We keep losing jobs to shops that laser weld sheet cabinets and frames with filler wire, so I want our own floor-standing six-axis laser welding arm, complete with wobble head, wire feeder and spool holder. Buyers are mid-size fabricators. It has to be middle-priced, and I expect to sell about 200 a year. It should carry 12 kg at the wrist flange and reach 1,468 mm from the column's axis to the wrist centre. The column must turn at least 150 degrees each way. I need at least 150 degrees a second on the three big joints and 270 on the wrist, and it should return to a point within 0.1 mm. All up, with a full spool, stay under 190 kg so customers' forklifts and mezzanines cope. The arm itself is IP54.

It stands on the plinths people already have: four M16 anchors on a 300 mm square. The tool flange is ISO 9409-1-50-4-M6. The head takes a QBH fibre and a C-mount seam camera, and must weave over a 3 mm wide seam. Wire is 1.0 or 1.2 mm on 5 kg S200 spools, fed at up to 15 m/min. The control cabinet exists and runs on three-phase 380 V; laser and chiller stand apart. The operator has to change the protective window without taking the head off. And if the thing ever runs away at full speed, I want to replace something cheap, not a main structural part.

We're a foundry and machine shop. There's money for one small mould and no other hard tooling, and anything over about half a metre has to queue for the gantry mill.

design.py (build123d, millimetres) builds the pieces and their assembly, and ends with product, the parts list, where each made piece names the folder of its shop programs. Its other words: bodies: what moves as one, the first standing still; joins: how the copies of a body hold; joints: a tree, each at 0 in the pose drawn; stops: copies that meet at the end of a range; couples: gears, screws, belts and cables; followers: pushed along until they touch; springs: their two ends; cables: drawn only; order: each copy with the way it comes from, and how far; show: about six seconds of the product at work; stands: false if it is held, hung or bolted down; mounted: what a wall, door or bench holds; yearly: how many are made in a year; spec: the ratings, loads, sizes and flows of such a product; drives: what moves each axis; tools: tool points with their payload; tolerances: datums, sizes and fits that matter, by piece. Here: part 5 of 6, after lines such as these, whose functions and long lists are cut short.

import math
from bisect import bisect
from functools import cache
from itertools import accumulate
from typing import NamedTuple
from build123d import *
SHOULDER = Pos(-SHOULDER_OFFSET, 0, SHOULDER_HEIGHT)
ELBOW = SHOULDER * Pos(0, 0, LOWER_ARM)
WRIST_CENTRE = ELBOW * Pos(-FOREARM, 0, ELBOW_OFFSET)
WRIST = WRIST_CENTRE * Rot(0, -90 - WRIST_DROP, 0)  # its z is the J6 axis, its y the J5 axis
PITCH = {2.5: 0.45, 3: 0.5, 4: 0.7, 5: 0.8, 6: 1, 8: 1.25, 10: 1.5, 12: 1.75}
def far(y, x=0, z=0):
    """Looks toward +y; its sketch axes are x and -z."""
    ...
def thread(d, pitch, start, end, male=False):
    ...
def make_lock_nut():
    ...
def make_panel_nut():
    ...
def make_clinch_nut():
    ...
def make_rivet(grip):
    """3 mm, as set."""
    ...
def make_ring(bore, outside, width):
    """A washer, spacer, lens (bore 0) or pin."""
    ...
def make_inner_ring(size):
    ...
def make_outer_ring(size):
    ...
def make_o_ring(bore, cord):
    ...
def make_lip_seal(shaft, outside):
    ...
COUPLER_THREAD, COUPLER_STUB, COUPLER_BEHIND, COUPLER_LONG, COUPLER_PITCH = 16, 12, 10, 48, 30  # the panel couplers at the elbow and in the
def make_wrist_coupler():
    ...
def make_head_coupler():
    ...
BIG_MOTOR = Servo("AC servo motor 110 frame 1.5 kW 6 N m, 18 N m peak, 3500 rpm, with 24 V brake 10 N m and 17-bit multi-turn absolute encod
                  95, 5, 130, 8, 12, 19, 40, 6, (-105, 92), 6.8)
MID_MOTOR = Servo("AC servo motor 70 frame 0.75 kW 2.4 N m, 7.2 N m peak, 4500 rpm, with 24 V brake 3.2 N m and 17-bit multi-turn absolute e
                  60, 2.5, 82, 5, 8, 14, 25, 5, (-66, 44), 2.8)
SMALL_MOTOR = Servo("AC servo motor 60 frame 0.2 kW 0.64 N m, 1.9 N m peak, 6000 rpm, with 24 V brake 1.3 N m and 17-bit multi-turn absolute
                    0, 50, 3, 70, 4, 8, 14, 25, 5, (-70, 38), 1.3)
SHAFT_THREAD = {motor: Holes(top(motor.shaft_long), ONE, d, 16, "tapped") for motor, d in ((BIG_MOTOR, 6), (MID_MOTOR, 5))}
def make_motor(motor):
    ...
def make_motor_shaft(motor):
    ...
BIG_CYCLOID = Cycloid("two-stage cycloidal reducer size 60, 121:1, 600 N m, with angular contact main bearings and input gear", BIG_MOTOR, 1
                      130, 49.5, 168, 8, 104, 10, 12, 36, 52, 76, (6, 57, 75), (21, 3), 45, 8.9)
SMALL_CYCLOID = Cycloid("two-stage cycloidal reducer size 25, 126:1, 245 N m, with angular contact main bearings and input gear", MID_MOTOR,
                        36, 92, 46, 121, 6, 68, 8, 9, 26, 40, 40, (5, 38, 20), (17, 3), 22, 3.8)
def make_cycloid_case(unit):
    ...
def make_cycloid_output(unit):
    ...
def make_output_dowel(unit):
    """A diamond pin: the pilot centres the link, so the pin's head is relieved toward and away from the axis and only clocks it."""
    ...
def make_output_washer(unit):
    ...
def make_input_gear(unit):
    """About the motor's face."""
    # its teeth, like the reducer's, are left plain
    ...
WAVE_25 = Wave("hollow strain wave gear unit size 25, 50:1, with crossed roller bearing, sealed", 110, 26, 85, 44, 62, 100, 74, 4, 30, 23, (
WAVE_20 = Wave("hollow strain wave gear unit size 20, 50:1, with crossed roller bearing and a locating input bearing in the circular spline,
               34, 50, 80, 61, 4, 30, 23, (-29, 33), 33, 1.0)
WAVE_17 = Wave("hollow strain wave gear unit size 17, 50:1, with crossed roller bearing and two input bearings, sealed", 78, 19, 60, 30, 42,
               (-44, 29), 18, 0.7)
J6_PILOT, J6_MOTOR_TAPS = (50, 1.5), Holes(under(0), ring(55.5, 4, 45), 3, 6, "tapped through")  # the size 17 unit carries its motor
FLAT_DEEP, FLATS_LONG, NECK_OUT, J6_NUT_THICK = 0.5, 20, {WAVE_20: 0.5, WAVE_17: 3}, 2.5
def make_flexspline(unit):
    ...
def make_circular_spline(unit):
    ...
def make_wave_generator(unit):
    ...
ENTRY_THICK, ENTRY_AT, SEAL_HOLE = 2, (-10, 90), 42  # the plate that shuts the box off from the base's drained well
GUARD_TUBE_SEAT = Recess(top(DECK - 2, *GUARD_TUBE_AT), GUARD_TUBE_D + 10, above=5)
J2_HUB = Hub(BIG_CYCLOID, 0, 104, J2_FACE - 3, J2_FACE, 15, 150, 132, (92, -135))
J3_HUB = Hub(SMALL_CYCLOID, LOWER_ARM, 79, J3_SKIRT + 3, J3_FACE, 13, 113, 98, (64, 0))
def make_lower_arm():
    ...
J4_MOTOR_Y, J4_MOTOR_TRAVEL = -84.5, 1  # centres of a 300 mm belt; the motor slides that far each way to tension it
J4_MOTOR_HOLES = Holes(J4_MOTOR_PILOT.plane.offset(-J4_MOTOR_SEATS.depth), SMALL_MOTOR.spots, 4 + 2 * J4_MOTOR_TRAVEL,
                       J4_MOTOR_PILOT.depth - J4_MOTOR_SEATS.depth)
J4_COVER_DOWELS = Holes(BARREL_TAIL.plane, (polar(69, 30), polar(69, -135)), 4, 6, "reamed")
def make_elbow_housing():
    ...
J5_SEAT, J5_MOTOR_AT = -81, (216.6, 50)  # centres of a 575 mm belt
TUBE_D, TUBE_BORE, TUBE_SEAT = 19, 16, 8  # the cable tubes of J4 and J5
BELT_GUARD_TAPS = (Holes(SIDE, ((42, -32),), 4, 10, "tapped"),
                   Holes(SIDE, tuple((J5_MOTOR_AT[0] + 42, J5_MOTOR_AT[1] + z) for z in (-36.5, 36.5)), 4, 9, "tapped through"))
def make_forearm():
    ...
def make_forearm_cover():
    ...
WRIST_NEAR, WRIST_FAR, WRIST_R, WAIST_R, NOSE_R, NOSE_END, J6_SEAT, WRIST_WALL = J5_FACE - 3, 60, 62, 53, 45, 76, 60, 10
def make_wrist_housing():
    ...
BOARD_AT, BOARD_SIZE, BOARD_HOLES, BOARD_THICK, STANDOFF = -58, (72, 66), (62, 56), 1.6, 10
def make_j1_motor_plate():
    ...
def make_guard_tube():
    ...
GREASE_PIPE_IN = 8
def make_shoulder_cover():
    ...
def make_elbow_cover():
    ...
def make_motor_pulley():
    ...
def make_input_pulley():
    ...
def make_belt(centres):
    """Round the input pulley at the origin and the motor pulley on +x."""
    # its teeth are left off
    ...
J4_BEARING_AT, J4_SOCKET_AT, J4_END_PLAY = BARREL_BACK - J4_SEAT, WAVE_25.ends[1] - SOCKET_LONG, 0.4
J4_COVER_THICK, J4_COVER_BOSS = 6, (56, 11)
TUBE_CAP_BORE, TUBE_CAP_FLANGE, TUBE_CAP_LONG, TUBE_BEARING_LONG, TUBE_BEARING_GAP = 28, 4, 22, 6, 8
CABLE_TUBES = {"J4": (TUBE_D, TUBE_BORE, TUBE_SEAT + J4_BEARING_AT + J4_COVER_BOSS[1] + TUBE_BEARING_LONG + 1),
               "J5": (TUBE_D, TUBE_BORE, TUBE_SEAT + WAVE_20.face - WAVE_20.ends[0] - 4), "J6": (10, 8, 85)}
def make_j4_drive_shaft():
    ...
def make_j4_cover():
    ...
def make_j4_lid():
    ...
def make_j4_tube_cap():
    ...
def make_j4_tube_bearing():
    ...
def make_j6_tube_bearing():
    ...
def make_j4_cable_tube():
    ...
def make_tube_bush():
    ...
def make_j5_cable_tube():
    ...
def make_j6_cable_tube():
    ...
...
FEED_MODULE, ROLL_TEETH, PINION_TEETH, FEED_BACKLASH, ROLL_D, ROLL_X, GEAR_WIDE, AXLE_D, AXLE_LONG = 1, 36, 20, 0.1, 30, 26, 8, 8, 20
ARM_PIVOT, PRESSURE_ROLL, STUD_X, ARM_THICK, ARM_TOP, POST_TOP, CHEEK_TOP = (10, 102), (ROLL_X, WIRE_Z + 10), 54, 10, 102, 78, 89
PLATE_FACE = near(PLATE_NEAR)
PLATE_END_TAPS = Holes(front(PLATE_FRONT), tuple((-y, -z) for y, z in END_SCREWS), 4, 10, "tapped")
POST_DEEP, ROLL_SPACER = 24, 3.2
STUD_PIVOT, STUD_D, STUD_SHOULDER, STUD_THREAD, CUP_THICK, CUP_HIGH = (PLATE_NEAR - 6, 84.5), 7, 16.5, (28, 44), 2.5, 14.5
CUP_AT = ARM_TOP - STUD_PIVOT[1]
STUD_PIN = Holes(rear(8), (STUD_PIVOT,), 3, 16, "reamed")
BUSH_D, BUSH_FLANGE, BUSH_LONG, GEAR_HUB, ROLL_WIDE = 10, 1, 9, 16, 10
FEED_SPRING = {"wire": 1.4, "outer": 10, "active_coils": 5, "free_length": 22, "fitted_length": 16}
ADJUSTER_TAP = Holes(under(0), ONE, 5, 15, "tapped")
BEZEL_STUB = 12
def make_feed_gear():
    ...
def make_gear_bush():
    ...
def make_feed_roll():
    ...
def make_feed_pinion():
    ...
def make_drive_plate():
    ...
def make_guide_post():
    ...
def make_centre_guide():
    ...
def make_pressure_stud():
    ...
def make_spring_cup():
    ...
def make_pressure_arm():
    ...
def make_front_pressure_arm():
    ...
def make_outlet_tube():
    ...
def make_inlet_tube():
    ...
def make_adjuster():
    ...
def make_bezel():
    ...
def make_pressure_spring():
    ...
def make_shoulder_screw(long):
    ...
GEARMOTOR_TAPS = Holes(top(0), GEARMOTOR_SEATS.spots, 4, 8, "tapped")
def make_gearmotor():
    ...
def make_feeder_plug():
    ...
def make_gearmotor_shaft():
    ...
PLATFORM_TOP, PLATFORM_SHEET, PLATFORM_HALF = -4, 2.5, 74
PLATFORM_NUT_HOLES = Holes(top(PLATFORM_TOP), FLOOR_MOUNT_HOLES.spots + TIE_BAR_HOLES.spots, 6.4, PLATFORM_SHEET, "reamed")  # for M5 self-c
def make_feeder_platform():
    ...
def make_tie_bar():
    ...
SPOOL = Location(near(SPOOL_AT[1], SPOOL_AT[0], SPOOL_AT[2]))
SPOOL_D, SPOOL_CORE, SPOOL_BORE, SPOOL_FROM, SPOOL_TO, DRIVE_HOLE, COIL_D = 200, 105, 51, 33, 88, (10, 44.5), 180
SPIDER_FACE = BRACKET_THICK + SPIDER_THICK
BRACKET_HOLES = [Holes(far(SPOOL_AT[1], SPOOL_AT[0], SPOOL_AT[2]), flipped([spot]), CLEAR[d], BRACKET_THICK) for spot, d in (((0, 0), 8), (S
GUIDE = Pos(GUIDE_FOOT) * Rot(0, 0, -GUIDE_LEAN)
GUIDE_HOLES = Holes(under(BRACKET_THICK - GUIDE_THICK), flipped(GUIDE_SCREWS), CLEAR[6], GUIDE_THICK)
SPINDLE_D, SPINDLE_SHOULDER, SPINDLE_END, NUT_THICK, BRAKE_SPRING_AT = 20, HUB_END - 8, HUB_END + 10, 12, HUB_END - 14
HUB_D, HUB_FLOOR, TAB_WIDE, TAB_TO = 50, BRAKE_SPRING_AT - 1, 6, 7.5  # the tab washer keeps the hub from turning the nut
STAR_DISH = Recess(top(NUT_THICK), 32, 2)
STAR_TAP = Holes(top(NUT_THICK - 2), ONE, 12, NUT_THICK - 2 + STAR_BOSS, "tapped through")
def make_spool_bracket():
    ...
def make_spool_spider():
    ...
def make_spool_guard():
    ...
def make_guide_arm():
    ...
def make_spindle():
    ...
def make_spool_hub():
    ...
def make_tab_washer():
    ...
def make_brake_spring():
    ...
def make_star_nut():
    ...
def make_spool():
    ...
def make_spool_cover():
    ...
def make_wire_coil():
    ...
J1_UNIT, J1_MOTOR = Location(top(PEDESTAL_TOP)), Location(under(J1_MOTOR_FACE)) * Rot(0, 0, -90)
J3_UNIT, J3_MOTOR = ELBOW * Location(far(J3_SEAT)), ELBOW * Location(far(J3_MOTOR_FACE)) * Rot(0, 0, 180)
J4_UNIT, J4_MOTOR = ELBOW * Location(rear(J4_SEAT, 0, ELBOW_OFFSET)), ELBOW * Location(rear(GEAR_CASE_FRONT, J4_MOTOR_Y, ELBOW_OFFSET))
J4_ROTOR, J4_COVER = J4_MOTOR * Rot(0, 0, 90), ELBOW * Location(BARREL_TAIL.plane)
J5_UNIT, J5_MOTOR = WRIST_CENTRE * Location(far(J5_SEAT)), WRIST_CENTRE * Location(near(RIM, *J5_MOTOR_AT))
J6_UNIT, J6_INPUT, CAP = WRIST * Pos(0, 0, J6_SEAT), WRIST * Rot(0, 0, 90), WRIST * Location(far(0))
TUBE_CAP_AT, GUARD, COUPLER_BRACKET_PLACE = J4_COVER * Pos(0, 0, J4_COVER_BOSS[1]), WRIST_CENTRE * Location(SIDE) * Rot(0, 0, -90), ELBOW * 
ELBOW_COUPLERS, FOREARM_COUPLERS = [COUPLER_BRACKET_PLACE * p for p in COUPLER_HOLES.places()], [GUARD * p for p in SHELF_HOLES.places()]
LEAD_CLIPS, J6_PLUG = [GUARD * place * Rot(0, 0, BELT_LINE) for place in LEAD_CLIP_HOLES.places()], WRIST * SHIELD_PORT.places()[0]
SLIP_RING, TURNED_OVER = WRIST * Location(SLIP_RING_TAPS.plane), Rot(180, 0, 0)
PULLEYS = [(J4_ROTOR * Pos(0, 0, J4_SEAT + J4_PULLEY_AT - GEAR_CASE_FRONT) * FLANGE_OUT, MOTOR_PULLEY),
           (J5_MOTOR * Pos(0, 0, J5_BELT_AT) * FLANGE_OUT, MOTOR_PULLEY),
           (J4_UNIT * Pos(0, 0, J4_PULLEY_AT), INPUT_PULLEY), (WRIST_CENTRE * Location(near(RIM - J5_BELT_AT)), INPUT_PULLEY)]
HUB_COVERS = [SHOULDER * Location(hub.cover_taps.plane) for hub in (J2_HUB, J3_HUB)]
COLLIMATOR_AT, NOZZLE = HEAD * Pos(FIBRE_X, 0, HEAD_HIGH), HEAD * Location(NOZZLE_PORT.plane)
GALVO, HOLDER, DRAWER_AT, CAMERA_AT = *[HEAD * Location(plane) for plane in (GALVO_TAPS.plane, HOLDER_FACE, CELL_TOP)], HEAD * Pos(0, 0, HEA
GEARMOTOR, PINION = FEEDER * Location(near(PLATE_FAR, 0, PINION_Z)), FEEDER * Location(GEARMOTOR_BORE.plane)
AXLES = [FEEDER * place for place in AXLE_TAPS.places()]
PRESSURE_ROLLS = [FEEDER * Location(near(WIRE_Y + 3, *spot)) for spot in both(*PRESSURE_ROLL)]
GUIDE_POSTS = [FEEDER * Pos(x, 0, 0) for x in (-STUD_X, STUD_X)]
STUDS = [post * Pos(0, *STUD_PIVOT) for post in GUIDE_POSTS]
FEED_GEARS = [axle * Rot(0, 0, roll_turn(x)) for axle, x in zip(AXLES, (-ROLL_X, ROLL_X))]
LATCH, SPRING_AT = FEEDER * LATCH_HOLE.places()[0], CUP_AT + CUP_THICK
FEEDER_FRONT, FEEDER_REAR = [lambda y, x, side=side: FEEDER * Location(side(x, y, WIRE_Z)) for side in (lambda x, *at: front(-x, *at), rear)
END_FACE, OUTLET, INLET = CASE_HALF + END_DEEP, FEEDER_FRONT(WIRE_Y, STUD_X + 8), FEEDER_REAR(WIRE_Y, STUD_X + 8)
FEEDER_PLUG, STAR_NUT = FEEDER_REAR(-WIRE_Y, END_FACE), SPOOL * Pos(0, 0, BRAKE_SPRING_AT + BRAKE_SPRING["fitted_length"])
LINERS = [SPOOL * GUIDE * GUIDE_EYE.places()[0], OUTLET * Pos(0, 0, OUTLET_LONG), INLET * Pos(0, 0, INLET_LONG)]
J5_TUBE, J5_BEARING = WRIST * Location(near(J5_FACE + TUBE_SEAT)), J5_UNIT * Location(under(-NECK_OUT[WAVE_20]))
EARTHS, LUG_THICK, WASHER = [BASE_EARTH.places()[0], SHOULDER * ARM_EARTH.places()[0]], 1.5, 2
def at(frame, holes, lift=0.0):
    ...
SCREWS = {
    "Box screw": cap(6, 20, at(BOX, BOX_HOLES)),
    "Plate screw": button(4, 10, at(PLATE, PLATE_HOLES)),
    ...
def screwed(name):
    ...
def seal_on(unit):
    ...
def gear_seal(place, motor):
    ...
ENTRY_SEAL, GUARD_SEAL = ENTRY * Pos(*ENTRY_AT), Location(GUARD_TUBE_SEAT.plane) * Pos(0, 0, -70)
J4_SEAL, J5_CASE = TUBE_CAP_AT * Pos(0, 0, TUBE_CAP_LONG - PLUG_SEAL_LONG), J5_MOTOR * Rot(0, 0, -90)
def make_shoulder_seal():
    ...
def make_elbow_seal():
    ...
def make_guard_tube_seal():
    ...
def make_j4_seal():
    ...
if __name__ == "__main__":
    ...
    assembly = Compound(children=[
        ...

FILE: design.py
        J1_MOTOR * make_j1_motor_plate(),  # J1 motor plate-1
        Location(GUARD_TUBE_SEAT.plane) * make_guard_tube(),  # Guard tube-1
        GUARD_SEAL * make_guard_tube_seal(),  # Guard tube seal-1
        SHOULDER * make_lower_arm(),  # Lower arm-1
        *[place * make_output_washer(BIG_CYCLOID) for place in at(SHOULDER, J2_HUB.seats)],  # J2 output washer
        *[place * make_output_washer(SMALL_CYCLOID) for place in at(SHOULDER, J3_HUB.seats)],  # J3 output washer
        HUB_COVERS[0] * make_shoulder_cover(),  # Shoulder cover-1
        HUB_COVERS[1] * make_elbow_cover(),  # Elbow cover-1
        HUB_COVERS[0] * make_shoulder_seal(),  # Shoulder seal-1
        HUB_COVERS[1] * make_elbow_seal(),  # Elbow seal-1
        ELBOW * make_elbow_housing(),  # Elbow housing-1
        COUPLER_BRACKET_PLACE * make_coupler_bracket(),  # Coupler bracket-1
        *[place * make_wrist_coupler() for place in (*ELBOW_COUPLERS[:2], FOREARM_COUPLERS[0])],  # Wrist coupler
        *[place * make_head_coupler() for place in (ELBOW_COUPLERS[2], FOREARM_COUPLERS[1])],  # Head coupler
        *[place * TURNED_OVER * make_panel_nut() for frame, holes in ((COUPLER_BRACKET_PLACE, COUPLER_HOLES), (GUARD, SHELF_HOLES)) for place in at(frame, holes, -holes.depth)],  # Coupler nut
        J3_UNIT * make_cycloid_case(SMALL_CYCLOID),  # J3 reducer case-1
        J3_UNIT * make_cycloid_output(SMALL_CYCLOID),  # J3 reducer output-1
        at(J3_UNIT, SMALL_CYCLOID.dowel_hole, -SMALL_CYCLOID.dowel_hole.depth)[0] * make_output_dowel(SMALL_CYCLOID),  # J3 dowel-1
        J3_UNIT * seal_on(SMALL_CYCLOID) * make_o_ring(*SMALL_CYCLOID.o_ring),  # J3 O-ring-1
        J3_UNIT * SMALL_CYCLOID.gland.seat * make_o_ring(SMALL_CYCLOID.face_ring, 3),  # J3 face O-ring-1
        gear_seal(J3_MOTOR, MID_MOTOR),  # J3 gear seal-1
        J3_MOTOR * make_input_gear(SMALL_CYCLOID),  # J3 input gear-1
        J3_MOTOR * Pos(0, 0, SMALL_CYCLOID.seal_at) * make_lip_seal(SMALL_CYCLOID.hub, SMALL_CYCLOID.seal),  # J3 lip seal-1
        J3_MOTOR * make_motor(MID_MOTOR),  # J3 motor-1
        J3_MOTOR * make_motor_shaft(MID_MOTOR),  # J3 motor rotor-1
        *[motor * make_motor(SMALL_MOTOR) for motor in (J4_MOTOR, J5_CASE)],  # Wrist motor
        *[motor * make_motor_shaft(SMALL_MOTOR) for motor in (J4_ROTOR, J5_MOTOR)],  # Wrist motor rotor
        *[place * make_ring(4.3, 9, WASHER) for place in at(ELBOW, J4_MOTOR_HOLES)],  # Motor washer
        *[place * make_motor_pulley() for place, _ in PULLEYS[:2]],  # Motor pulley
        *[place * make_input_pulley() for place, _ in PULLEYS[2:]],  # Input pulley
        PULLEYS[2][0] * Rot(0, 0, 180) * make_belt(-J4_MOTOR_Y),  # J4 belt-1
        PULLEYS[3][0] * Rot(0, 0, BELT_LINE) * make_belt(math.hypot(*J5_MOTOR_AT)),  # J5 belt-1
        J4_UNIT * make_flexspline(WAVE_25),  # J4 flexspline-1
        J4_UNIT * make_circular_spline(WAVE_25),  # J4 circular spline-1
        J4_UNIT * make_wave_generator(WAVE_25),  # J4 wave generator-1
        J4_UNIT * make_j4_drive_shaft(),  # J4 drive shaft-1
        J4_UNIT * Pos(0, 0, J4_BEARING_AT) * make_inner_ring("6805"),  # J4 bearing inner ring-1
        J4_UNIT * Pos(0, 0, J4_BEARING_AT) * make_outer_ring("6805"),  # J4 bearing outer ring-1
        J4_UNIT * Pos(0, 0, -TUBE_SEAT) * make_j4_cable_tube(),  # J4 cable tube-1
        *[end * make_tube_bush() for end in (J4_UNIT * Pos(0, 0, CABLE_TUBES["J4"][2] - TUBE_SEAT), J5_TUBE * Pos(0, 0, CABLE_TUBES["J5"][2]))],  # Tube bush
        J4_COVER * make_j4_cover(),  # J4 cover-1
        J4_COVER * Pos(0, 0, J4_COVER_THICK) * make_j4_lid(),  # J4 lid-1
        TUBE_CAP_AT * make_j4_tube_cap(),  # J4 tube cap-1
        TUBE_CAP_AT * make_j4_tube_bearing(),  # J4 tube bearing-1
        J4_SEAL * make_j4_seal(),  # J4 seal-1
        *[place * make_ring(0, 4, 10) for place in at(ELBOW, J4_COVER_DOWELS, -5)],  # Cover dowel
        WRIST_CENTRE * make_forearm(),  # Forearm-1
        WRIST_CENTRE * make_forearm_cover(),  # Forearm cover-1
        J5_MOTOR * make_j5_motor_plate(),  # J5 motor plate-1
        GUARD * make_belt_guard(),  # Belt guard-1
        *[place * make_ring(4.3, 7, BELT_GUARD_AT) for taps in BELT_GUARD_TAPS for place in at(WRIST_CENTRE, taps)],  # Guard spacer
        *[place * make_lead_clip() for place in LEAD_CLIPS],  # Lead clip
        GUARD * Location(SHAFT_CAP_HOLE.plane) * make_shaft_cap(),  # Shaft cap-1
        J5_UNIT * make_flexspline(WAVE_20),  # J5 flexspline-1
        WRIST * Location(far(J5_SEAT)) * make_circular_spline(WAVE_20),  # J5 circular spline-1
        J5_UNIT * make_wave_generator(WAVE_20),  # J5 wave generator-1
        J5_BEARING * make_inner_ring("6806"),  # J5 bearing inner ring-1
        J5_BEARING * make_outer_ring("6806"),  # J5 bearing outer ring-1
        J5_TUBE * make_j5_cable_tube(),  # J5 cable tube-1
        WRIST * make_wrist_housing(),  # Wrist housing-1
        WRIST * make_j6_motor_housing(),  # J6 motor housing-1
        WRIST * make_j6_end_shield(),  # J6 end shield-1
        WRIST * Pos(0, 0, SHIELD_BACK) * make_j6_tube_bearing(),  # J6 tube bearing-1
        J6_PLUG * make_j6_plug(),  # J6 plug-1
        WRIST * HOUSING_EARTH.places()[0] * make_ring(3.2, 6.5, HOUSING_LUG),  # J6 earth lug-1
        WRIST * make_stator(),  # J6 stator-1
        WRIST * make_magnet_ring(),  # J6 magnet ring-1
        WRIST * make_brake_magnet(),  # J6 brake magnet-1
        J6_INPUT * make_brake_disc(),  # J6 brake disc-1
        WRIST * make_brake_plate(),  # J6 brake plate-1
        WRIST * make_encoder_head(),  # J6 encoder head-1
        J6_INPUT * make_encoder_disc(),  # J6 encoder disc-1
        J6_INPUT * Pos(0, 0, BRAKE_FACE) * make_rotor_spacer(),  # J6 rotor spacer-1
        J6_INPUT * Pos(0, 0, J6_NUT_AT) * make_rotor_nut(),  # J6 rotor nut-1
        SLIP_RING * make_slip_ring(),  # Slip ring-1
        SLIP_RING * make_slip_ring_rotor(),  # Slip ring rotor-1
        SLIP_RING * TURNED_OVER * make_slip_ring_socket(),  # Slip ring socket-1
        CAP * make_wrist_cap(),  # Wrist cap-1
        J6_UNIT * make_flexspline(WAVE_17),  # J6 flexspline-1
        J6_UNIT * make_circular_spline(WAVE_17),  # J6 circular spline-1
        J6_INPUT * Pos(0, 0, J6_SEAT) * make_wave_generator(WAVE_17),  # J6 wave generator-1
        WRIST * make_tool_flange(),  # Tool flange-1
        WRIST * Pos(0, 0, FLANGE_WEB - CABLE_TUBES["J6"][2]) * make_j6_cable_tube(),  # J6 cable tube-1
        WRIST * Pos(0, 0, FLANGE_WEB) * make_tool_plug(),  # Tool plug-1
        WRIST * FLANGE_PIN.places(-FLANGE_PIN.depth)[0] * make_ring(0, 6, 16),  # Flange dowel-1
        WRIST * make_tool_post(),  # Tool post-1
        WRIST * POST_DOWEL.places(-POST_DOWEL.depth)[0] * make_ring(0, POST_DOWEL.d, 12),  # Post dowel-1
        POST_TIP * make_cranked_bracket(),  # Cranked bracket-1
        HEAD * make_head_block(),  # Head block-1
        *[place * make_ring(0, HEAD_DOWELS.d, 10) for place in at(HEAD, HEAD_DOWELS, -HEAD_DOWELS.depth)],  # Head dowel
        HEAD * make_head_cover(),  # Head cover-1
        HEAD * make_cover_gasket(),  # Cover gasket-1
        HEAD * make_seal_plate(),  # Seal plate-1
        HEAD * make_window_housing(),  # Window housing-1
        DRAWER_AT * make_window_drawer(),  # Window drawer-1
        DRAWER_AT * Location(WINDOW_SEAT.floor) * make_ring(0, WINDOW_D, WINDOW_THICK),  # Protective window-1
        *[DRAWER_AT * Location(seat.plane.offset(-SEAL_SEAT_DEEP / 2)) * make_window_seal() for seat in (WINDOW_SEAT, DRAWER_GLAND)],  # Window seal
        HEAD * Location(LENS_SEAT.floor) * make_ring(0, OPTIC_D, LENS_THICK),  # Focusing lens-1
        HEAD * Pos(0, 0, GASKET_DEEP / 2) * make_o_ring(LENS_BORE.d, GASKET_CORD),  # Lens O-ring-1
        HOLDER * make_mirror_holder(),  # Mirror holder-1
        HOLDER * Pos(0, 0, sum(HOLDER_GROOVE[1:]) / 2) * make_o_ring(31, 2),  # Holder O-ring-1
        HOLDER * Location(DICHROIC_SLOT.floor) * make_dichroic_mirror(),  # Dichroic mirror-1
        GALVO * make_galvanometer(),  # Galvanometer-1
        GALVO * Rot(0, 0, -45) * make_wobble_mirror(),  # Wobble mirror-1
        COLLIMATOR_AT * make_collimator_tube(),  # Collimator tube-1
        COLLIMATOR_AT * Pos(0, 0, LENS_AT) * make_ring(0, 16, LENS_THICK),  # Collimating lens-1
        COLLIMATOR_AT * Pos(0, 0, LENS_AT - CELL_LIP) * make_lens_cell(),  # Lens cell-1

        COLLIMATOR_AT * Pos(0, 0, LENS_AT - CELL_LIP + CELL_LONG) * make_ring(16, LENS_THREAD.d, LOCK_RING_THICK),  # Lens lock ring-1
        COLLIMATOR_AT * Pos(0, 0, COLLIMATOR_LONG) * make_fibre_socket(),  # Fibre socket-1
        CAMERA_AT * make_camera_tube(),  # Camera tube-1
        CAMERA_AT * Pos(0, 0, OBJECTIVE_AT) * make_objective_cell(),  # Objective cell-1
        CAMERA_AT * Pos(0, 0, OBJECTIVE_AT + 3) * make_ring(0, 11, 3),  # Objective-1
        CAMERA_AT * Pos(0, 0, OBJECTIVE_AT + CELL_LIP) * make_ring(0, 11, 2),  # Laser filter-1
        CAMERA_AT * Pos(0, 0, OBJECTIVE_AT - LOCK_RING_THICK) * make_ring(11, OBJECTIVE_THREAD.d, LOCK_RING_THICK),  # Objective lock ring-1
        CAMERA_AT * Pos(0, 0, CAMERA_TUBE_LONG) * make_camera(),  # Camera-1
        NOZZLE * make_nozzle_tube(),  # Nozzle tube-1
        NOZZLE * Pos(0, 0, NOZZLE_LONG) * make_nozzle_tip(),  # Nozzle tip-1
        *[place * make_coupling(8, 28) for place in at(HEAD, WATER_PORTS)],  # Water coupling
        HEAD * GAS_PORT.places()[0] * make_coupling(5, 14),  # Gas coupling-1
        FEEDER * make_feeder_platform(),  # Feeder platform-1
        *[place * make_ring(5.3, 10, -PLATFORM_TOP) for place in at(FEEDER, PLATFORM_NUT_HOLES)],  # Feeder spacer
        *[place * TURNED_OVER * make_clinch_nut() for place in at(FEEDER, PLATFORM_NUT_HOLES, -PLATFORM_SHEET)],  # Platform nut
        FEEDER * make_tie_bar(),  # Tie bar-1
        FEEDER * make_feeder_floor(),  # Feeder floor-1
        *[FEEDER * Rot(0, 0, turn) * make_feeder_end() for turn in (180, 0)],  # Feeder end
        *[place * make_ring(4.3, END_SLEEVE, END_WALL) for place in at(FEEDER, PLATE_END_TAPS)],  # End sleeve
        FEEDER * make_feeder_hood(),  # Feeder hood-1
        FEEDER * make_feeder_door(),  # Feeder door-1
        FEEDER * make_hood_leaf(),  # Hood hinge leaf-1
        FEEDER * make_door_leaf(),  # Door hinge leaf-1
        *[place * make_rivet(holes.depth) for holes in (HOOD_RIVETS, DOOR_RIVETS, LATCH_RIVETS, STIFFENER_RIVETS) for place in at(FEEDER, holes)],  # Rivet
        FEEDER * Location(STIFFENER_RIVETS.plane.offset(-STIFFENER_RIVETS.depth)) * make_door_stiffener(),  # Door stiffener-1
        FEEDER * Location(LATCH_HOLE.plane.offset(-LATCH_HOLE.depth)) * make_latch_plate(),  # Latch plate-1
        LATCH * make_door_latch(),  # Door latch-1
        LATCH * make_latch_knob(),  # Latch knob-1
        LATCH * Pos(0, 0, -LATCH_GRIP - CAM_THICK) * make_latch_cam(),  # Latch cam-1
        LATCH * Pos(0, 0, -LATCH_HOLE.depth) * TURNED_OVER * make_panel_nut(),  # Latch nut-1
        FEEDER * make_drive_plate(),  # Drive plate-1
        GEARMOTOR * make_gearmotor(),  # Feed motor-1
        GEARMOTOR * make_gearmotor_shaft(),  # Feed motor shaft-1
        PINION * make_feed_pinion(),  # Feed pinion-1
        *[place * make_feed_gear() for place in FEED_GEARS],  # Feed gear
        *[axle * end * make_gear_bush() for axle in AXLES[:2] for end in (Pos(0, 0, 0.1), Pos(0, 0, AXLE_LONG - 0.1) * TURNED_OVER)],  # Gear bush
        *[place * Pos(0, 0, 1 + GEAR_WIDE) * make_feed_roll() for place in FEED_GEARS],  # Feed roll
        FEEDER * make_centre_guide(),  # Centre guide-1
        *[axle * make_shoulder_screw(AXLE_LONG) for axle in AXLES[:2]],  # Roll axle
        *[axle * make_shoulder_screw(ARM_THICK) for axle in AXLES[2:]],  # Arm pivot
        FEEDER * Location(PLATE_FACE) * make_front_pressure_arm(),  # Front pressure arm-1
        FEEDER * Location(PLATE_FACE) * make_pressure_arm(),  # Pressure arm-1
        *[place * Pos(0, 0, -ROLL_SPACER) * make_ring(6.2, 10, ROLL_SPACER) for place in PRESSURE_ROLLS],  # Roll spacer
        *[place * make_inner_ring("626") for place in PRESSURE_ROLLS],  # Pressure roll inner ring
        *[place * make_outer_ring("626") for place in PRESSURE_ROLLS],  # Pressure roll outer ring
        *[place * make_guide_post() for place in GUIDE_POSTS],  # Guide post
        *[post * STUD_PIN.places(-STUD_PIN.depth)[0] * make_ring(0, STUD_PIN.d, STUD_PIN.depth) for post in GUIDE_POSTS],  # Stud pin
        *[place * make_pressure_stud() for place in STUDS],  # Pressure stud
        *[place * Pos(0, 0, CUP_AT) * make_spring_cup() for place in STUDS],  # Spring cup
        *[place * Pos(0, 0, SPRING_AT) * make_pressure_spring() for place in STUDS],  # Pressure spring
        *[place * Pos(0, 0, SPRING_AT + FEED_SPRING["fitted_length"]) * make_adjuster() for place in STUDS],  # Adjuster
        OUTLET * make_outlet_tube(),  # Outlet tube-1
        INLET * make_inlet_tube(),  # Inlet tube-1
        *[side(WIRE_Y, END_FACE) * make_bezel() for side in (FEEDER_FRONT, FEEDER_REAR)],  # Bezel
        FEEDER_FRONT(-WIRE_Y, END_FACE) * make_coupling(BUSH_HOLE, 14, BEZEL_STUB),  # Feeder socket-1
        *[side(y, END_FACE - END_WALL) * TURNED_OVER * make_panel_nut() for side in (FEEDER_FRONT, FEEDER_REAR) for y in (WIRE_Y, -WIRE_Y)],  # Panel nut
        FEEDER_PLUG * make_feeder_plug(),  # Feeder plug-1
        Pos() * make_spool_bracket(),  # Spool bracket-1
        SPOOL * make_spool_spider(),  # Spool spider-1
        SPOOL * make_spool_guard(),  # Spool guard-1
        SPOOL * GUIDE * make_guide_arm(),  # Guide arm-1
        *[place * make_coupling(8, 18) for place in LINERS],  # Liner coupling
        *[place * make_lock_nut() for place in (*BRACKET_HOLES[1].places(), *at(SPOOL * GUIDE, GUIDE_HOLES))],  # Lock nut
        SPOOL * make_spindle(),  # Spindle-1
        SPOOL * Pos(0, 0, SPIDER_FACE + 3) * make_ring(SPINDLE_D + 0.4, 40, 2),  # Friction washer-1
        SPOOL * make_spool_hub(),  # Spool hub-1
        SPOOL * make_spool(),  # Spool-1
        SPOOL * make_wire_coil(),  # Wire coil-1
        SPOOL * Pos(0, 0, SPOOL_TO) * make_spool_cover(),  # Spool cover-1
        SPOOL * Pos(0, 0, HUB_FLOOR) * make_tab_washer(),  # Tab washer-1
        SPOOL * Pos(0, 0, BRAKE_SPRING_AT) * make_brake_spring(),  # Brake spring-1
        STAR_NUT * make_star_nut(),  # Star nut-1
        STAR_NUT * Location(STAR_DISH.floor) * make_ring(0, STAR_DISH.shape + 0.1, STAR_DISH.depth - 0.5),  # Star nut cap-1
        *screwed("Box screw"),  # Box screw
        *screwed("Plate screw"),  # Plate screw
        *screwed("Connector screw"),  # Connector screw
        *screwed("Board screw"),  # Board screw
        *screwed("J1 case screw"),  # J1 case screw
        *screwed("J1 drain plug"),  # J1 drain plug
        *screwed("Earth screw"),  # Earth screw
        *screwed("J1 output screw"),  # J1 output screw
        *screwed("J1 motor screw"),  # J1 motor screw
        *screwed("J1 gear screw"),  # J1 gear screw
        *screwed("J2 case screw"),  # J2 case screw
        *screwed("J2 grease plug"),  # J2 grease plug
        *screwed("J2 output screw"),  # J2 output screw
        *screwed("J2 motor screw"),  # J2 motor screw
        *screwed("J2 gear screw"),  # J2 gear screw
        *screwed("J3 case screw"),  # J3 case screw
        *screwed("J3 grease plug"),  # J3 grease plug
        *screwed("J3 output screw"),  # J3 output screw
        *screwed("J3 motor screw"),  # J3 motor screw
        *screwed("J3 gear screw"),  # J3 gear screw
        *screwed("Hub drain plug"),  # Hub drain plug
        *screwed("Hub cover screw"),  # Hub cover screw
        *screwed("Clip screw"),  # Clip screw
        *screwed("Coupler bracket screw"),  # Coupler bracket screw
        *screwed("J4 spline screw"),  # J4 spline screw
        *screwed("J4 flange screw"),  # J4 flange screw
        *screwed("J4 motor screw"),  # J4 motor screw
        *screwed("J4 cover screw"),  # J4 cover screw
        *screwed("J4 lid screw"),  # J4 lid screw
        *screwed("Tube cap screw"),  # Tube cap screw
        *screwed("Access plug"),  # Access plug
        *screwed("J4 motor pulley screw"),  # J4 motor pulley screw
        *screwed("J5 motor pulley screw"),  # J5 motor pulley screw
        *screwed("J4 input pulley screw"),  # J4 input pulley screw
        *screwed("J5 input pulley screw"),  # J5 input pulley screw
        *screwed("J5 flange screw"),  # J5 flange screw
        *screwed("J5 spline screw"),  # J5 spline screw
        *screwed("J5 motor screw"),  # J5 motor screw
        *screwed("J5 plate screw"),  # J5 plate screw
        *screwed("Belt guard screw"),  # Belt guard screw
        *screwed("Vent plug"),  # Vent plug
        *screwed("Forearm cover screw"),  # Forearm cover screw
        *screwed("Wrist cap screw"),  # Wrist cap screw
        *screwed("Shield screw"),  # Shield screw
        *screwed("J6 earth screw"),  # J6 earth screw
        *screwed("Slip ring screw"),  # Slip ring screw
        *screwed("Brake screw"),  # Brake screw
        *screwed("Encoder screw"),  # Encoder screw
        *screwed("J6 flange screw"),  # J6 flange screw
        *screwed("J6 spline screw"),  # J6 spline screw
        *screwed("Post screw"),  # Post screw
        *screwed("Crank screw"),  # Crank screw
        *screwed("Head screw"),  # Head screw
        *screwed("Head cover screw"),  # Head cover screw
        *screwed("Galvanometer screw"),  # Galvanometer screw
        *screwed("Mirror pull screw"),  # Mirror pull screw
        *screwed("Mirror push screw"),  # Mirror push screw
        *screwed("Window housing screw"),  # Window housing screw
        *screwed("Drawer screw"),  # Drawer screw
        *screwed("Water plug"),  # Water plug
        *screwed("Platform screw with thread lock"),  # Platform screw with thread lock
        *screwed("Tie bar screw"),  # Tie bar screw
        *screwed("Feeder screw"),  # Feeder screw
        *screwed("Drive foot screw with thread lock"),  # Drive foot screw with thread lock
        *screwed("Drive end screw"),  # Drive end screw
        *screwed("Floor screw"),  # Floor screw
        *screwed("Hood screw"),  # Hood screw
        *screwed("Latch screw"),  # Latch screw
        *screwed("Gearmotor screw"),  # Gearmotor screw
        *screwed("Pinion screw"),  # Pinion screw
        *screwed("Guide screw"),  # Guide screw
        *screwed("Guide post screw"),  # Guide post screw
        *screwed("Pressure roll screw"),  # Pressure roll screw
        *screwed("Centre guide screw"),  # Centre guide screw
        *screwed("Feed roll screw"),  # Feed roll screw
        *screwed("Bracket screw with thread lock"),  # Bracket screw with thread lock
        *screwed("Spindle screw with thread lock"),  # Spindle screw with thread lock
        *screwed("Spider screw"),  # Spider screw
        *screwed("Guide arm screw"),  # Guide arm screw
        *screwed("Drive pin"),  # Drive pin
    ])


# ================================================================ the product
IRON, A356, ALU, SHEET_ALU, MILD, ALLOY = "ductile iron", "aluminium A356", "aluminium 6061-T6", "aluminium 5052-H32", "mild steel S235", "alloy steel 42CrMo4"
SHEET_STEEL, STAINLESS, ACETAL = "steel DC01", "stainless steel 304", "acetal (POM)"
RED, BLACK, GREY = "#c8102e paint", "#1c1d20 paint", "#34373c paint"
MADE = {
    (IRON, RED): ("Base", "Turret"),
    (A356, RED): ("Connector box", "Lower arm", "Elbow housing", "Forearm", "Forearm cover", "Wrist housing"),
    (SHEET_ALU, RED): ("Shoulder cover", "Elbow cover", "Entry plate", "J4 lid"),
    (SHEET_ALU, "aluminium"): ("Belt guard",),
    (MILD, RED): ("Connector plate",),
    (ALU, RED): ("J1 motor plate", "J4 cover", "J4 tube cap", "Wrist cap"),
    (ALU, "aluminium"): ("Motor pulley", "Input pulley", "J6 motor housing", "J6 end shield", "J4 cable tube", "J5 cable tube", "J6 cable tube", "Head block",
                         "Head cover", "Mirror holder", "Window housing", "Window drawer", "Collimator tube", "Drive plate", "Guide post", "Pressure arm",
                         "Front pressure arm", "Bezel"),
    (ALU, "#1c1d20 aluminium"): ("Tool post", "Cranked bracket", "Camera tube", "Star nut"),
    (ALU, "#c8102e aluminium"): ("Adjuster",),
    (SHEET_ALU, BLACK): ("Feeder floor",),
    (ALLOY, "blackened steel"): ("Stop pin", "J4 drive shaft", "Tool flange", "Feed gear", "Feed roll", "Feed pinion"),
    ("structural steel S355", "blackened steel"): ("Buffer pin",),
    (MILD, "zinc steel"): ("J5 motor plate", "Spindle"),
    (MILD, BLACK): ("Feeder platform", "Tie bar", "Spool bracket", "Guide arm"),
    (SHEET_STEEL, "#d5182f paint"): ("Feeder hood", "Feeder door"),
    (SHEET_STEEL, "zinc steel"): ("Coupler bracket", "Latch plate", "Door stiffener"),
    (STAINLESS, "stainless steel"): ("Seal plate", "Spool spider", "Spool guard"),
    ("stainless steel 303", "stainless steel"): ("Nozzle tube", "Outlet tube", "Inlet tube", "Pressure stud"),
    ("brass C360", "brass"): ("Centre guide", "Spring cup"),
    ("copper", "nickel"): ("Nozzle tip",),
    (ACETAL, "black plastic"): ("Floor liner", "Guard tube", "J4 tube bearing", "Spool hub"),
    ("ABS V0", "#34373c plastic"): ("Feeder end",),
    ("ABS", "#b9c2d6 plastic"): ("Spool cover",),
    ("spring steel", "steel"): ("Pressure spring", "Brake spring"),
    ("FR4", "green plastic"): ("Battery board",),
}
SPIGOT = thread(OPTIC_THREAD, 1, (0, 0, -2), (0, 0, -8), male=True)
PLANNED_THREADS = {
    "Head block": HEAD_PORTS.threads(),
    "Window housing": NOZZLE_PORT.threads(),
    "Collimator tube": [SPIGOT, *FIBRE_PORT.threads(), *LENS_THREAD.threads()],
    "Camera tube": [SPIGOT, thread(C_MOUNT, C_MOUNT_PITCH, (0, 0, C_MOUNT_RELIEF[2]), (0, 0, CAMERA_TUBE_LONG), male=True), *OBJECTIVE_THREAD.threads()],
    "Pressure stud": [thread(5, PITCH[5], *[(0, 0, z) for z in STUD_THREAD], male=True)],
    "Adjuster": ADJUSTER_TAP.threads(),
    "Nozzle tube": [SPIGOT, *TIP_PORT.threads()],
    "Nozzle tip": [{**SPIGOT, "d": TIP_PORT.d}],
    "Spindle": [thread(STAR_TAP.d, STAR_TAP.pitch, (0, 0, SPINDLE_SHOULDER + 4), (0, 0, SPINDLE_END), male=True)],
    "Star nut": STAR_TAP.threads(),
    "Bezel": [thread(BUSH_HOLE, 1, (0, 0, -2), (0, 0, -BEZEL_STUB), male=True)],
}


def bought(name, finish, material, grams, *threads):
    return {"bought": name, "finish": finish, "material": material, "grams": grams, **({"threads": [t for some in threads for t in some]} if threads else {})}


def servo_parts(name, motor):
    grams = 1000 * motor.kilograms
    tapped = [motor.holes.threads()] if motor is SMALL_MOTOR else []
    end = [SHAFT_THREAD[motor].threads()] if motor in SHAFT_THREAD else []
    return {name: bought(motor.name, GREY, "aluminium", round(0.72 * grams), *tapped),
            f"{name} rotor": bought(motor.name, "steel", "steel", round(0.28 * grams), *end)}


def cycloid_parts(name, unit):
    grams = 1000 * unit.kilograms
    return {f"{name} reducer case": bought(unit.name, "blackened steel", "steel", round(0.36 * grams)),
            f"{name} reducer output": bought(unit.name, "steel", "steel", round(0.6 * grams), unit.output_holes.threads()),
            f"{name} input gear": bought(unit.name, "steel", "steel", round(0.04 * grams)),
            f"{name} dowel": bought(f"hardened diamond locating pin {unit.dowel[0]} m6 x {unit.dowel_hole.depth + unit.dowel[0]}", "steel", "steel", round(unit.dowel[0] ** 3 / 75, 1)),
            f"{name} O-ring": {"bought": "ORING {:g}x{:g}".format(*unit.o_ring)},
            f"{name} face O-ring": {"bought": f"ORING {unit.face_ring}x3"},
            f"{name} gear seal": bought(f"bonded seal M{SHAFT_THREAD[unit.motor].d}, steel with NBR lip", "zinc steel", "steel", 0.4),
            f"{name} lip seal": bought(f"rotary shaft seal {unit.hub} x {unit.seal} x 7, FKM", "black rubber", "rubber FKM", 12)}


def wave_parts(name, unit):
    grams, motorised = 1000 * unit.kilograms, unit is WAVE_17
    nut_thread = [thread(unit.shaft, 1, (0, 0, unit.ends[0]), (0, 0, unit.ends[0] + J6_NUT_THICK + 0.5), male=True)]
    return {f"{name} flexspline": bought(unit.name, "blackened steel", "steel", round(0.45 * grams), *[J6_MOTOR_TAPS.threads()] * motorised),
            f"{name} circular spline": bought(unit.name, "blackened steel", "steel", round(0.35 * grams), unit.spline_holes.threads()),
            f"{name} wave generator": bought(unit.name, "steel", "steel", round(0.2 * grams), *[nut_thread] * motorised)}


def bearing_parts(name, size):
    return {f"{name} {side} ring": {"bought": f"BEARING {size}"} for side in ("inner", "outer")}


def stub(d, pitch, long):
    return [thread(d, pitch, (0, 0, 0), (0, 0, -long), male=True)]


def ringed(d, long):
    return [thread(d, 1, (0, 0, 0), (0, 0, long), male=True)]


FRAMELESS = "frameless servo motor 50 x 14, 0.2 kW, 0.45 N m, 1.4 N m peak, 6000 rpm, with thermistor"
BRAKE, ENCODER = "spring-applied brake 47 with hardened counter plate, 24 V 7 W, 0.5 N m", "17-bit multi-turn absolute kit encoder, 5 V, battery backed"
CAPSULE = "capsule slip ring 12.5 with flange, 12 gold circuits 60 V 2 A for power and video, with keyed plugs"
COLLIMATING_LENS = "fused silica lens 16, f 50, coated for 1070 nm, in a cell M20 x 1"
OBJECTIVE = "achromatic objective f 50 with a 1070 nm blocking filter OD 6, in a cell M14 x 1"
PIANO_HINGE, DOOR_LATCH = "stainless piano hinge 40 x 1, 126 long", "quarter-turn latch M16 x 1 with wing knob, cam and detents"
GALVANOMETER, FEED_MOTOR = "galvanometer scanner motor 15 V 1.5 A, 0.02 N m, with position detector and fibre laser mirror", "DC servo motor 42, 24 V 60 W, with planetary gear head (1.5 N m, 340 rpm), encoder and keyed plug"
BOUGHT = {
    **servo_parts("Main motor", BIG_MOTOR), **servo_parts("J3 motor", MID_MOTOR), **servo_parts("Wrist motor", SMALL_MOTOR),
    **cycloid_parts("Main", BIG_CYCLOID), **cycloid_parts("J3", SMALL_CYCLOID),
    **wave_parts("J4", WAVE_25), **wave_parts("J5", WAVE_20), **wave_parts("J6", WAVE_17),
    **bearing_parts("J4 bearing", "6805"), **bearing_parts("Pressure roll", "626"),
    **{f"J5 bearing {side} ring": bought("deep groove ball bearing 6806-2RZ, 30 x 42 x 7", "steel", "steel", grams) for side, grams in (("inner", 9), ("outer", 17))},
    "Power connector": bought("heavy-duty connector size 10B, bulkhead housing with earth and three keyed modules, each 3 poles 690 V 40 A and 4 poles 400 V 10 A",
                              "grey paint", "aluminium", 210),
    "Signal connector": bought("heavy-duty connector size 6B, bulkhead housing with two keyed 25-pole modules, 50 V 4 A", "grey paint", "aluminium", 150),
    "Standoff": {"bought": f"STANDOFF M3x{STANDOFF}"},
    "Buffer": bought("urethane sleeve 13.5 x 20 x 14, 90 Shore A", "black rubber", "TPU", 3),
    "Stop sleeve": bought("urethane sleeve 17.5 x 24 x 18, 90 Shore A", "black rubber", "TPU", 4),
    "J2 output washer": bought("hardened thick washer 10.5 x 21 x 3", "blackened steel", "steel", 6),
    "J3 output washer": bought("hardened thick washer 8.4 x 17 x 3", "blackened steel", "steel", 4),
    "Earth lug": bought("toothed ring terminal M5, 4 mm2", "nickel", "copper", 1),
    "Drain coupling": bought("push-in coupling M8 x 1 taper, 6 mm hose", "nickel", "brass", 9, stub(8, 1, 5)),
    "Grease pipe": bought("grease nipple DIN 71412 on a 100 mm extension, M8 x 1 taper", "zinc steel", "steel", 28, stub(8, 1, GREASE_PIPE_IN)),
    "Motor washer": bought("hardened thick washer 4.3 x 9 x 2", "blackened steel", "steel", 0.8),
    "J6 earth lug": bought("toothed ring terminal M3, 0.5 mm2", "nickel", "copper", 0.2),
    "Wrist coupler": bought("keyed hybrid panel socket M16 x 1 and its plug, IP67: 3 poles and earth 630 V 9 A, 8 poles 63 V 2 A", "nickel", "zinc", 55,
                            stub(COUPLER_THREAD, 1, COUPLER_STUB)),
    "Head coupler": bought("keyed panel socket M16 x 1 and its plug, IP67: 12 poles 60 V 3 A", "nickel", "zinc", 45, stub(COUPLER_THREAD, 1, COUPLER_STUB)),
    "Coupler nut": {"bought": "ISO4035 M16x1"},
    "J6 plug": bought("keyed hybrid socket M12 x 1 and its plug, IP67: 3 poles and earth 630 V 9 A, 8 poles 63 V 2 A", "nickel", "zinc", 24,
                      stub(SHIELD_PORT.d, 1, SHIELD_PORT.depth)),
    "Tool plug": bought("keyed push-pull socket 8 and its plug, IP67: 12 poles 60 V 3 A", "nickel", "brass", 22),
    "Guard spacer": bought(f"steel spacer 4.3 x 7 x {BELT_GUARD_AT}", "zinc steel", "steel", 4),
    "Lead clip": bought("push-in nylon wire saddle 16 x 6.8", "black plastic", "PA6", 0.6),
    "Shaft cap": bought(f"push-in nylon cap for a hole {SHAFT_CAP_HOLE.shape}, 5 high", "black plastic", "PA6", 2.6),
    "J6 tube bearing": bought("slit plastic plain bearing 10 x 12 x 6", "#d8cf9f plastic", "acetal (POM)", 0.3),
    "Cable clip": bought("lined steel P-clip 34 x 15", "zinc steel", "steel", 25),
    **{name: bought(f"slit multi-hole cable grommet {SEAL_HOLE}, IP65", "black rubber", "rubber EPDM", 12) for name in ("Entry seal", "Shoulder seal", "Elbow seal")},
    "Guard tube seal": bought("slit multi-hole cable seal 36 x 10, IP65", "black rubber", "rubber EPDM", 9),
    "J4 seal": bought(f"slit multi-hole cable seal {TUBE_CAP_BORE} x 10, IP65", "black rubber", "rubber EPDM", 7),
    "Tube bush": bought("push-in nylon cable bush 16 / 14", "black plastic", "PA6", 0.7),
    "J4 belt": bought("timing belt HTD 300-5M-9", "black rubber", "rubber CR", 12),
    "J5 belt": bought("timing belt HTD 575-5M-9", "black rubber", "rubber CR", 22),
    "Cover dowel": {"bought": "ISO2338 4x10"},
    "Flange dowel": {"bought": "ISO2338 6x16"},
    "Post dowel": {"bought": "ISO2338 3x12"},
    "Head dowel": {"bought": "ISO2338 4x10"},
    "Stud pin": {"bought": "ISO2338 3x16"},
    "J6 stator": bought(FRAMELESS, "copper", "steel", 120),
    "J6 magnet ring": bought(FRAMELESS, "steel", "steel", 45),
    "J6 brake magnet": bought(BRAKE, "steel", "steel", 105, BRAKE_TAPS.threads()),
    "J6 brake plate": bought(BRAKE, "steel", "steel", 21),
    "J6 brake disc": bought(BRAKE, "steel", "steel", 12),
    "J6 encoder head": bought(ENCODER, "black plastic", "PBT-GF30", 10),
    "J6 encoder disc": bought(ENCODER, "steel", "steel", 4),
    "J6 rotor spacer": bought("ground steel spacer 15.1 x 18 x 10", "steel", "steel", 6),
    "J6 rotor nut": bought("slotted ring nut M15 x 1, 21 x 2.5, with thread lock", "blackened steel", "steel", 3,
                           [thread(WAVE_17.shaft, 1, (0, 0, 0), (0, 0, J6_NUT_THICK))]),
    "Slip ring": bought(CAPSULE, "black plastic", "PBT-GF30", 8),
    "Slip ring rotor": bought(CAPSULE, "black plastic", "PBT-GF30", 2),
    "Slip ring socket": bought("keyed cable socket in a rubber sleeve 8: 12 poles 60 V 2 A", "black rubber", "rubber EPDM", 0.8),
    "Protective window": bought("fused silica window 22 x 2, coated for 1070 nm", "clear", "glass", 1.4),
    "Focusing lens": bought("fused silica lens 20, f 200, coated for 1070 nm", "clear", "glass", 2.7),
    "Collimating lens": bought(COLLIMATING_LENS, "clear", "glass", 1.8),
    "Lens cell": bought(COLLIMATING_LENS, "aluminium", "aluminium", 2.7, ringed(LENS_THREAD.d, CELL_LONG)),
    "Lens lock ring": bought("slotted retaining ring M20 x 1", "aluminium", "aluminium", 0.8, ringed(LENS_THREAD.d, LOCK_RING_THICK)),
    "Objective": bought(OBJECTIVE, "clear", "glass", 0.7),
    "Laser filter": bought(OBJECTIVE, "clear", "glass", 0.5),
    "Objective cell": bought(OBJECTIVE, "#1c1d20 aluminium", "aluminium", 1.4, ringed(OBJECTIVE_THREAD.d, CELL_LONG)),
    "Objective lock ring": bought("slotted retaining ring M14 x 1", "#1c1d20 aluminium", "aluminium", 0.4, ringed(OBJECTIVE_THREAD.d, LOCK_RING_THICK)),
    "Window seal": {**bought("spring-energised PTFE face seal {} x {} x {} for protective windows".format(*WINDOW_SEAL), "white plastic", "PTFE", 0.7), "flexible": True},
    "Cover gasket": bought("rectangular seal ring 1.3 x 1.5, 254 round, FKM", "black rubber", "rubber FKM", 0.9),
    "Lens O-ring": {"bought": f"ORING {LENS_BORE.d}x{GASKET_CORD}"},
    "Holder O-ring": {"bought": "ORING 31x2"},
    "Dichroic mirror": bought("dichroic mirror 24 x 44 x 3, reflects 1070 nm", "clear", "glass", 7),
    "Galvanometer": bought(GALVANOMETER, BLACK, "steel", 70),
    "Wobble mirror": bought(GALVANOMETER, "chrome", "steel", 20),
    "Fibre socket": bought("QBH fibre receptacle, M22 x 1", "brass", "brass", 45, stub(FIBRE_PORT.d, 1, 8)),
    "Camera": bought("C-mount seam camera 38 x 38, 12 V 2 W", BLACK, "aluminium", 110, [thread(C_MOUNT, C_MOUNT_PITCH, (0, 0, -4), (0, 0, 0))]),
    "Water coupling": bought("self-sealing water coupling M8 x 1, 6 mm hose", "blackened steel", "brass", 22, stub(8, 1, 5)),
    "Gas coupling": bought("push-in gas coupling M5, 4 mm hose", "nickel", "brass", 6, stub(5, PITCH[5], 5)),
    "Liner coupling": bought("collet coupling M8 x 1, for a 4 mm liner to pass through", "nickel", "brass", 12, stub(8, 1, 5)),
    "Feeder socket": bought("panel bush M16 x 1", "nickel", "brass", 22, stub(BUSH_HOLE, 1, BEZEL_STUB)),
    "Panel nut": {"bought": "ISO4035 M16x1"},
    "Platform nut": {"bought": "CLINCH M5"},
    "Feeder plug": bought("keyed panel socket M16 x 1 and its plug, IP67: 6 poles 60 V 7 A", "nickel", "zinc", 45, stub(BUSH_HOLE, 1, COUPLER_STUB)),
    "Feeder spacer": bought("steel spacer 5.3 x 10 x 4", "blackened steel", "steel", 1.8),
    "End sleeve": bought("steel spacer 4.3 x 6 x 3.5", "zinc steel", "steel", 0.4),
    "Hood hinge leaf": bought(PIANO_HINGE, "stainless steel", "stainless steel", 28),
    "Door hinge leaf": bought(PIANO_HINGE, "stainless steel", "stainless steel", 28),
    "Rivet": {"bought": f"RIVET 3x{HOOD_RIVETS.depth:g}"},
    "Door latch": bought(DOOR_LATCH, BLACK, "zinc", 12, stub(BUSH_HOLE, 1, LATCH_GRIP - 0.1)),
    "Latch knob": bought(DOOR_LATCH, BLACK, "zinc", 13, LATCH_TAP.threads()),
    "Latch cam": bought(DOOR_LATCH, "zinc steel", "steel", 6),
    "Latch nut": {"bought": "ISO4035 M16x1"},
    "Gear bush": bought(f"oiled sintered bronze flanged bush {AXLE_D} x {BUSH_D} x {BUSH_LONG}", "bronze", "sintered bronze", 2),
    "Feed motor": bought(FEED_MOTOR, BLACK, "steel", 420, GEARMOTOR_TAPS.threads()),
    "Feed motor shaft": bought(FEED_MOTOR, "steel", "steel", 100),
    "Roll axle": bought(f"shoulder screw ISO 7379 {AXLE_D} x {AXLE_LONG}", "blackened steel", "steel", 15, stub(6, PITCH[6], 9.5)),
    "Arm pivot": bought(f"shoulder screw ISO 7379 {AXLE_D} x {ARM_THICK}", "blackened steel", "steel", 11, stub(6, PITCH[6], 9.5)),
    "Roll spacer": bought("steel spacer 6.2 x 10 x 3.2", "steel", "steel", 1.2),
    "Lock nut": {"bought": "ISO7040 M6"},
    "Friction washer": bought("friction washer 20.4 x 40 x 2", "brown plastic", "phenolic laminate", 3),
    "Star nut cap": bought("push-in cover cap 32 for hand knobs", "#34373c plastic", "PA6", 1.3),
    "Tab washer": bought("internal tab washer DIN 462 20", "steel", "steel", 5.5),
    "Spool": bought("wire spool S200, EN ISO 544", "black plastic", "PS", 250),
    "Wire coil": bought("stainless filler wire ER308L 1.0, wound", "steel", "stainless steel", 5000),
    **{name: {"bought": f"{s.standard} {'' if s.standard == 'TAPPING' else 'M'}{s.d}x{s.length}"} for name, s in SCREWS.items()},
    **{name: bought(f"stainless taper plug M{s.d} x 1, with thread sealant", "stainless steel", "stainless steel", round(0.005 * s.d**3, 1),
                    stub(s.d, 1, s.length)) for name, s in SCREWS.items() if s.standard == "DIN906"},
}
PIECES = {name: {"folder": name.lower().replace(" ", "_"), "material": material, "finish": finish,
                 **({"threads": PLANNED_THREADS[name]} if name in PLANNED_THREADS else {})}
          for (material, finish), names in MADE.items() for name in names}


def copies(names):
    """Copies from a list such as "Forearm, Buffer-2, Clip screw": a plain name stands for the first copy, or for a whole set of screws."""
    found = []
    for name in names.split(", "):
        numbered = name.rpartition("-")[2].isdigit()
        found += [name] if numbered else [f"{name}-{k + 1}" for k in range(len(SCREWS[name].places) if name in SCREWS else 1)]
    return found


def several(name, first, last):
    return ", ".join(f"{name}-{k}" for k in range(first, last + 1))


def pair(name):
    return several(name, 1, 2)


FEED_SIDES, ARMS = ((1, "front"), (2, "rear")), {1: "Front pressure arm-1", 2: "Pressure arm-1"}
ARM_SWING, STUD_SWING, CUP_TRAVEL, DOOR_SWING = [-1.85, 147], 91, [-1, 4], 211  # with no wire, a pressure roll drops onto its feed roll

DOOR_OPEN = {"door latch": 90, "door": DOOR_SWING}
BODIES = {
    "base": "Base",
    "turret": "Turret, Main reducer output-1, Main dowel-1, Main face O-ring-1, Main face O-ring-3, Grease pipe, J1 output screw, J1 motor plate, J1 motor screw, Guard tube, Guard tube seal, "
              "Cable clip-2, Clip screw-2, Main motor-1, Main motor-2, Main lip seal-1, Main lip seal-2, Main reducer case-2, Main O-ring-2, J2 case screw, J2 motor screw, J2 grease plug, "
              "Stop pin-2, Stop pin-3, Stop sleeve-2, Stop sleeve-3, Spool bracket, Bracket screw with thread lock, Spool spider, Spool guard, Spider screw, Guide arm, Guide arm screw, "
              "Lock nut-1, Lock nut-2, Lock nut-3, Liner coupling, Spindle, Spindle screw with thread lock, Friction washer, Tab washer, Brake spring, Star nut, Star nut cap",
    "lower arm": f"Lower arm, Main reducer output-2, Main dowel-2, Main face O-ring-2, J2 output screw, {several('J2 output washer', 1, BIG_CYCLOID.output_count)}, Earth lug-2, Earth screw-2, "
                 f"J3 reducer output, J3 dowel, J3 face O-ring, J3 output screw, {several('J3 output washer', 1, SMALL_CYCLOID.output_count)}, Hub drain plug, Shoulder cover, Elbow cover, "
                 "Hub cover screw, Shoulder seal, Elbow seal",
    "elbow": "Elbow housing, J3 reducer case, J3 O-ring, J3 case screw, J3 lip seal, J3 motor, J3 motor screw, J3 grease plug, Cable clip-3, Clip screw-3, "
             f"Coupler bracket, Coupler bracket screw, Head coupler, {several('Coupler nut', 1, 3)}, J4 tube cap, J4 tube bearing, J4 seal, Tube cap screw, "
             f"J4 circular spline, J4 spline screw, Wrist motor-1, J4 motor screw, {several('Motor washer', 1, 4)}, J4 belt, Access plug, J4 bearing outer ring, J4 cover, J4 cover screw, J4 lid, J4 lid screw, "
             f"Feeder platform, Platform screw with thread lock, {several('Feeder spacer', 1, 6)}, {several('Platform nut', 1, 6)}, Tie bar, Tie bar screw, "
             f"{several('Panel nut', 1, 4)}, Feeder screw, Feeder floor, "
             "Floor screw, Feeder hood, Hood screw, Hood hinge leaf, Drive plate, Drive foot screw with thread lock, Drive end screw, Feed motor, Gearmotor screw, Guide post screw, "
             "Guide screw, Centre guide, Centre guide screw, Outlet tube, Inlet tube, Liner coupling-2, Liner coupling-3, Feeder socket, Feeder plug, "
             + ", ".join(map(pair, ("Buffer pin", "Buffer", "Wrist coupler", "Cover dowel", "Feeder end", "End sleeve", "Bezel", "Rivet", "Roll axle", "Arm pivot", "Guide post", "Stud pin"))),
    "forearm": "Forearm, Forearm cover, Forearm cover screw, Vent plug, J4 flexspline, J4 flange screw, J4 cable tube, Tube bush, J5 flexspline, J5 flange screw, J5 bearing outer ring, Wrist motor-2, "
               f"J5 motor plate, J5 motor screw, J5 plate screw, J5 belt, Belt guard, Belt guard screw, {several('Guard spacer', 1, 3)}, {pair('Lead clip')}, Shaft cap, Wrist coupler-3, "
               f"Head coupler-2, {several('Coupler nut', 4, 5)}",
    "wrist": "Wrist housing, J5 circular spline, J5 spline screw, J5 cable tube, Tube bush-2, J6 motor housing, J6 stator, J6 end shield, J6 tube bearing, J6 plug, J6 earth lug, "
             "J6 earth screw, Shield screw, J6 brake magnet, J6 brake plate, Brake screw, J6 encoder head, Encoder screw, Slip ring, Slip ring screw, "
             "Wrist cap, Wrist cap screw, J6 flexspline, J6 flange screw",
    "flange": "Tool flange, J6 circular spline, J6 spline screw, J6 cable tube, Slip ring rotor, Slip ring socket, Tool plug, "
              "Flange dowel, Tool post, Post screw, Post dowel, Cranked bracket, Crank screw, Head block, "
              f"Head screw, {pair('Head dowel')}, Head cover, Head cover screw, Cover gasket, Seal plate, Window housing, Window housing screw, Window drawer, Drawer screw, "
              f"Protective window, {pair('Window seal')}, Focusing lens, Lens O-ring, Mirror holder, Holder O-ring, Mirror pull screw, Mirror push screw, Dichroic mirror, "
              "Galvanometer, Galvanometer screw, Collimator tube, Collimating lens, Lens cell, Lens lock ring, Fibre socket, Camera tube, Objective cell, Objective, Laser filter, "
              f"Objective lock ring, Camera, Nozzle tube, Nozzle tip, {pair('Water coupling')}, Water plug, Gas coupling",
    "J1 rotor": "Main motor rotor-1, Main input gear-1, Main gear seal-1, J1 gear screw",
    "J2 rotor": "Main motor rotor-2, Main input gear-2, Main gear seal-2, J2 gear screw",
    "J3 rotor": "J3 motor rotor, J3 input gear, J3 gear seal, J3 gear screw",
    "J4 rotor": "Wrist motor rotor-1, Motor pulley-1, J4 motor pulley screw",
    "J4 input": "J4 wave generator, J4 drive shaft, Input pulley-1, J4 input pulley screw, J4 bearing inner ring",
    "J5 rotor": "Wrist motor rotor-2, Motor pulley-2, J5 motor pulley screw",
    "J5 input": "J5 wave generator, Input pulley-2, J5 input pulley screw, J5 bearing inner ring",
    "J6 input": "J6 wave generator, J6 magnet ring, J6 rotor spacer, J6 brake disc, J6 encoder disc, J6 rotor nut",
    "wobble": "Wobble mirror",
    "door": f"Feeder door, Door hinge leaf, {several('Rivet', 3, 8)}, Door stiffener, Latch plate, Door latch, Latch nut",
    "door latch": "Latch knob, Latch cam, Latch screw",
    "feed": "Feed motor shaft, Feed pinion, Pinion screw",
    **{f"{side} feed roll": f"Feed gear-{k}, Feed roll-{k}, {several('Gear bush', 2 * k - 1, 2 * k)}, {several('Feed roll screw', 2 * k - 1, 2 * k)}" for k, side in FEED_SIDES},
    **{f"{side} pressure arm": f"{ARMS[k]}, Roll spacer-{k}, Pressure roll inner ring-{k}, Pressure roll screw-{k}" for k, side in FEED_SIDES},
    **{f"{side} pressure roll": f"Pressure roll outer ring-{k}" for k, side in FEED_SIDES},
    **{f"{side} stud": f"Pressure stud-{k}, Pressure spring-{k}, Adjuster-{k}" for k, side in FEED_SIDES},
    **{f"{side} cup": f"Spring cup-{k}" for k, side in FEED_SIDES},
    "spool": "Spool hub, Drive pin, Spool, Wire coil, Spool cover",
}
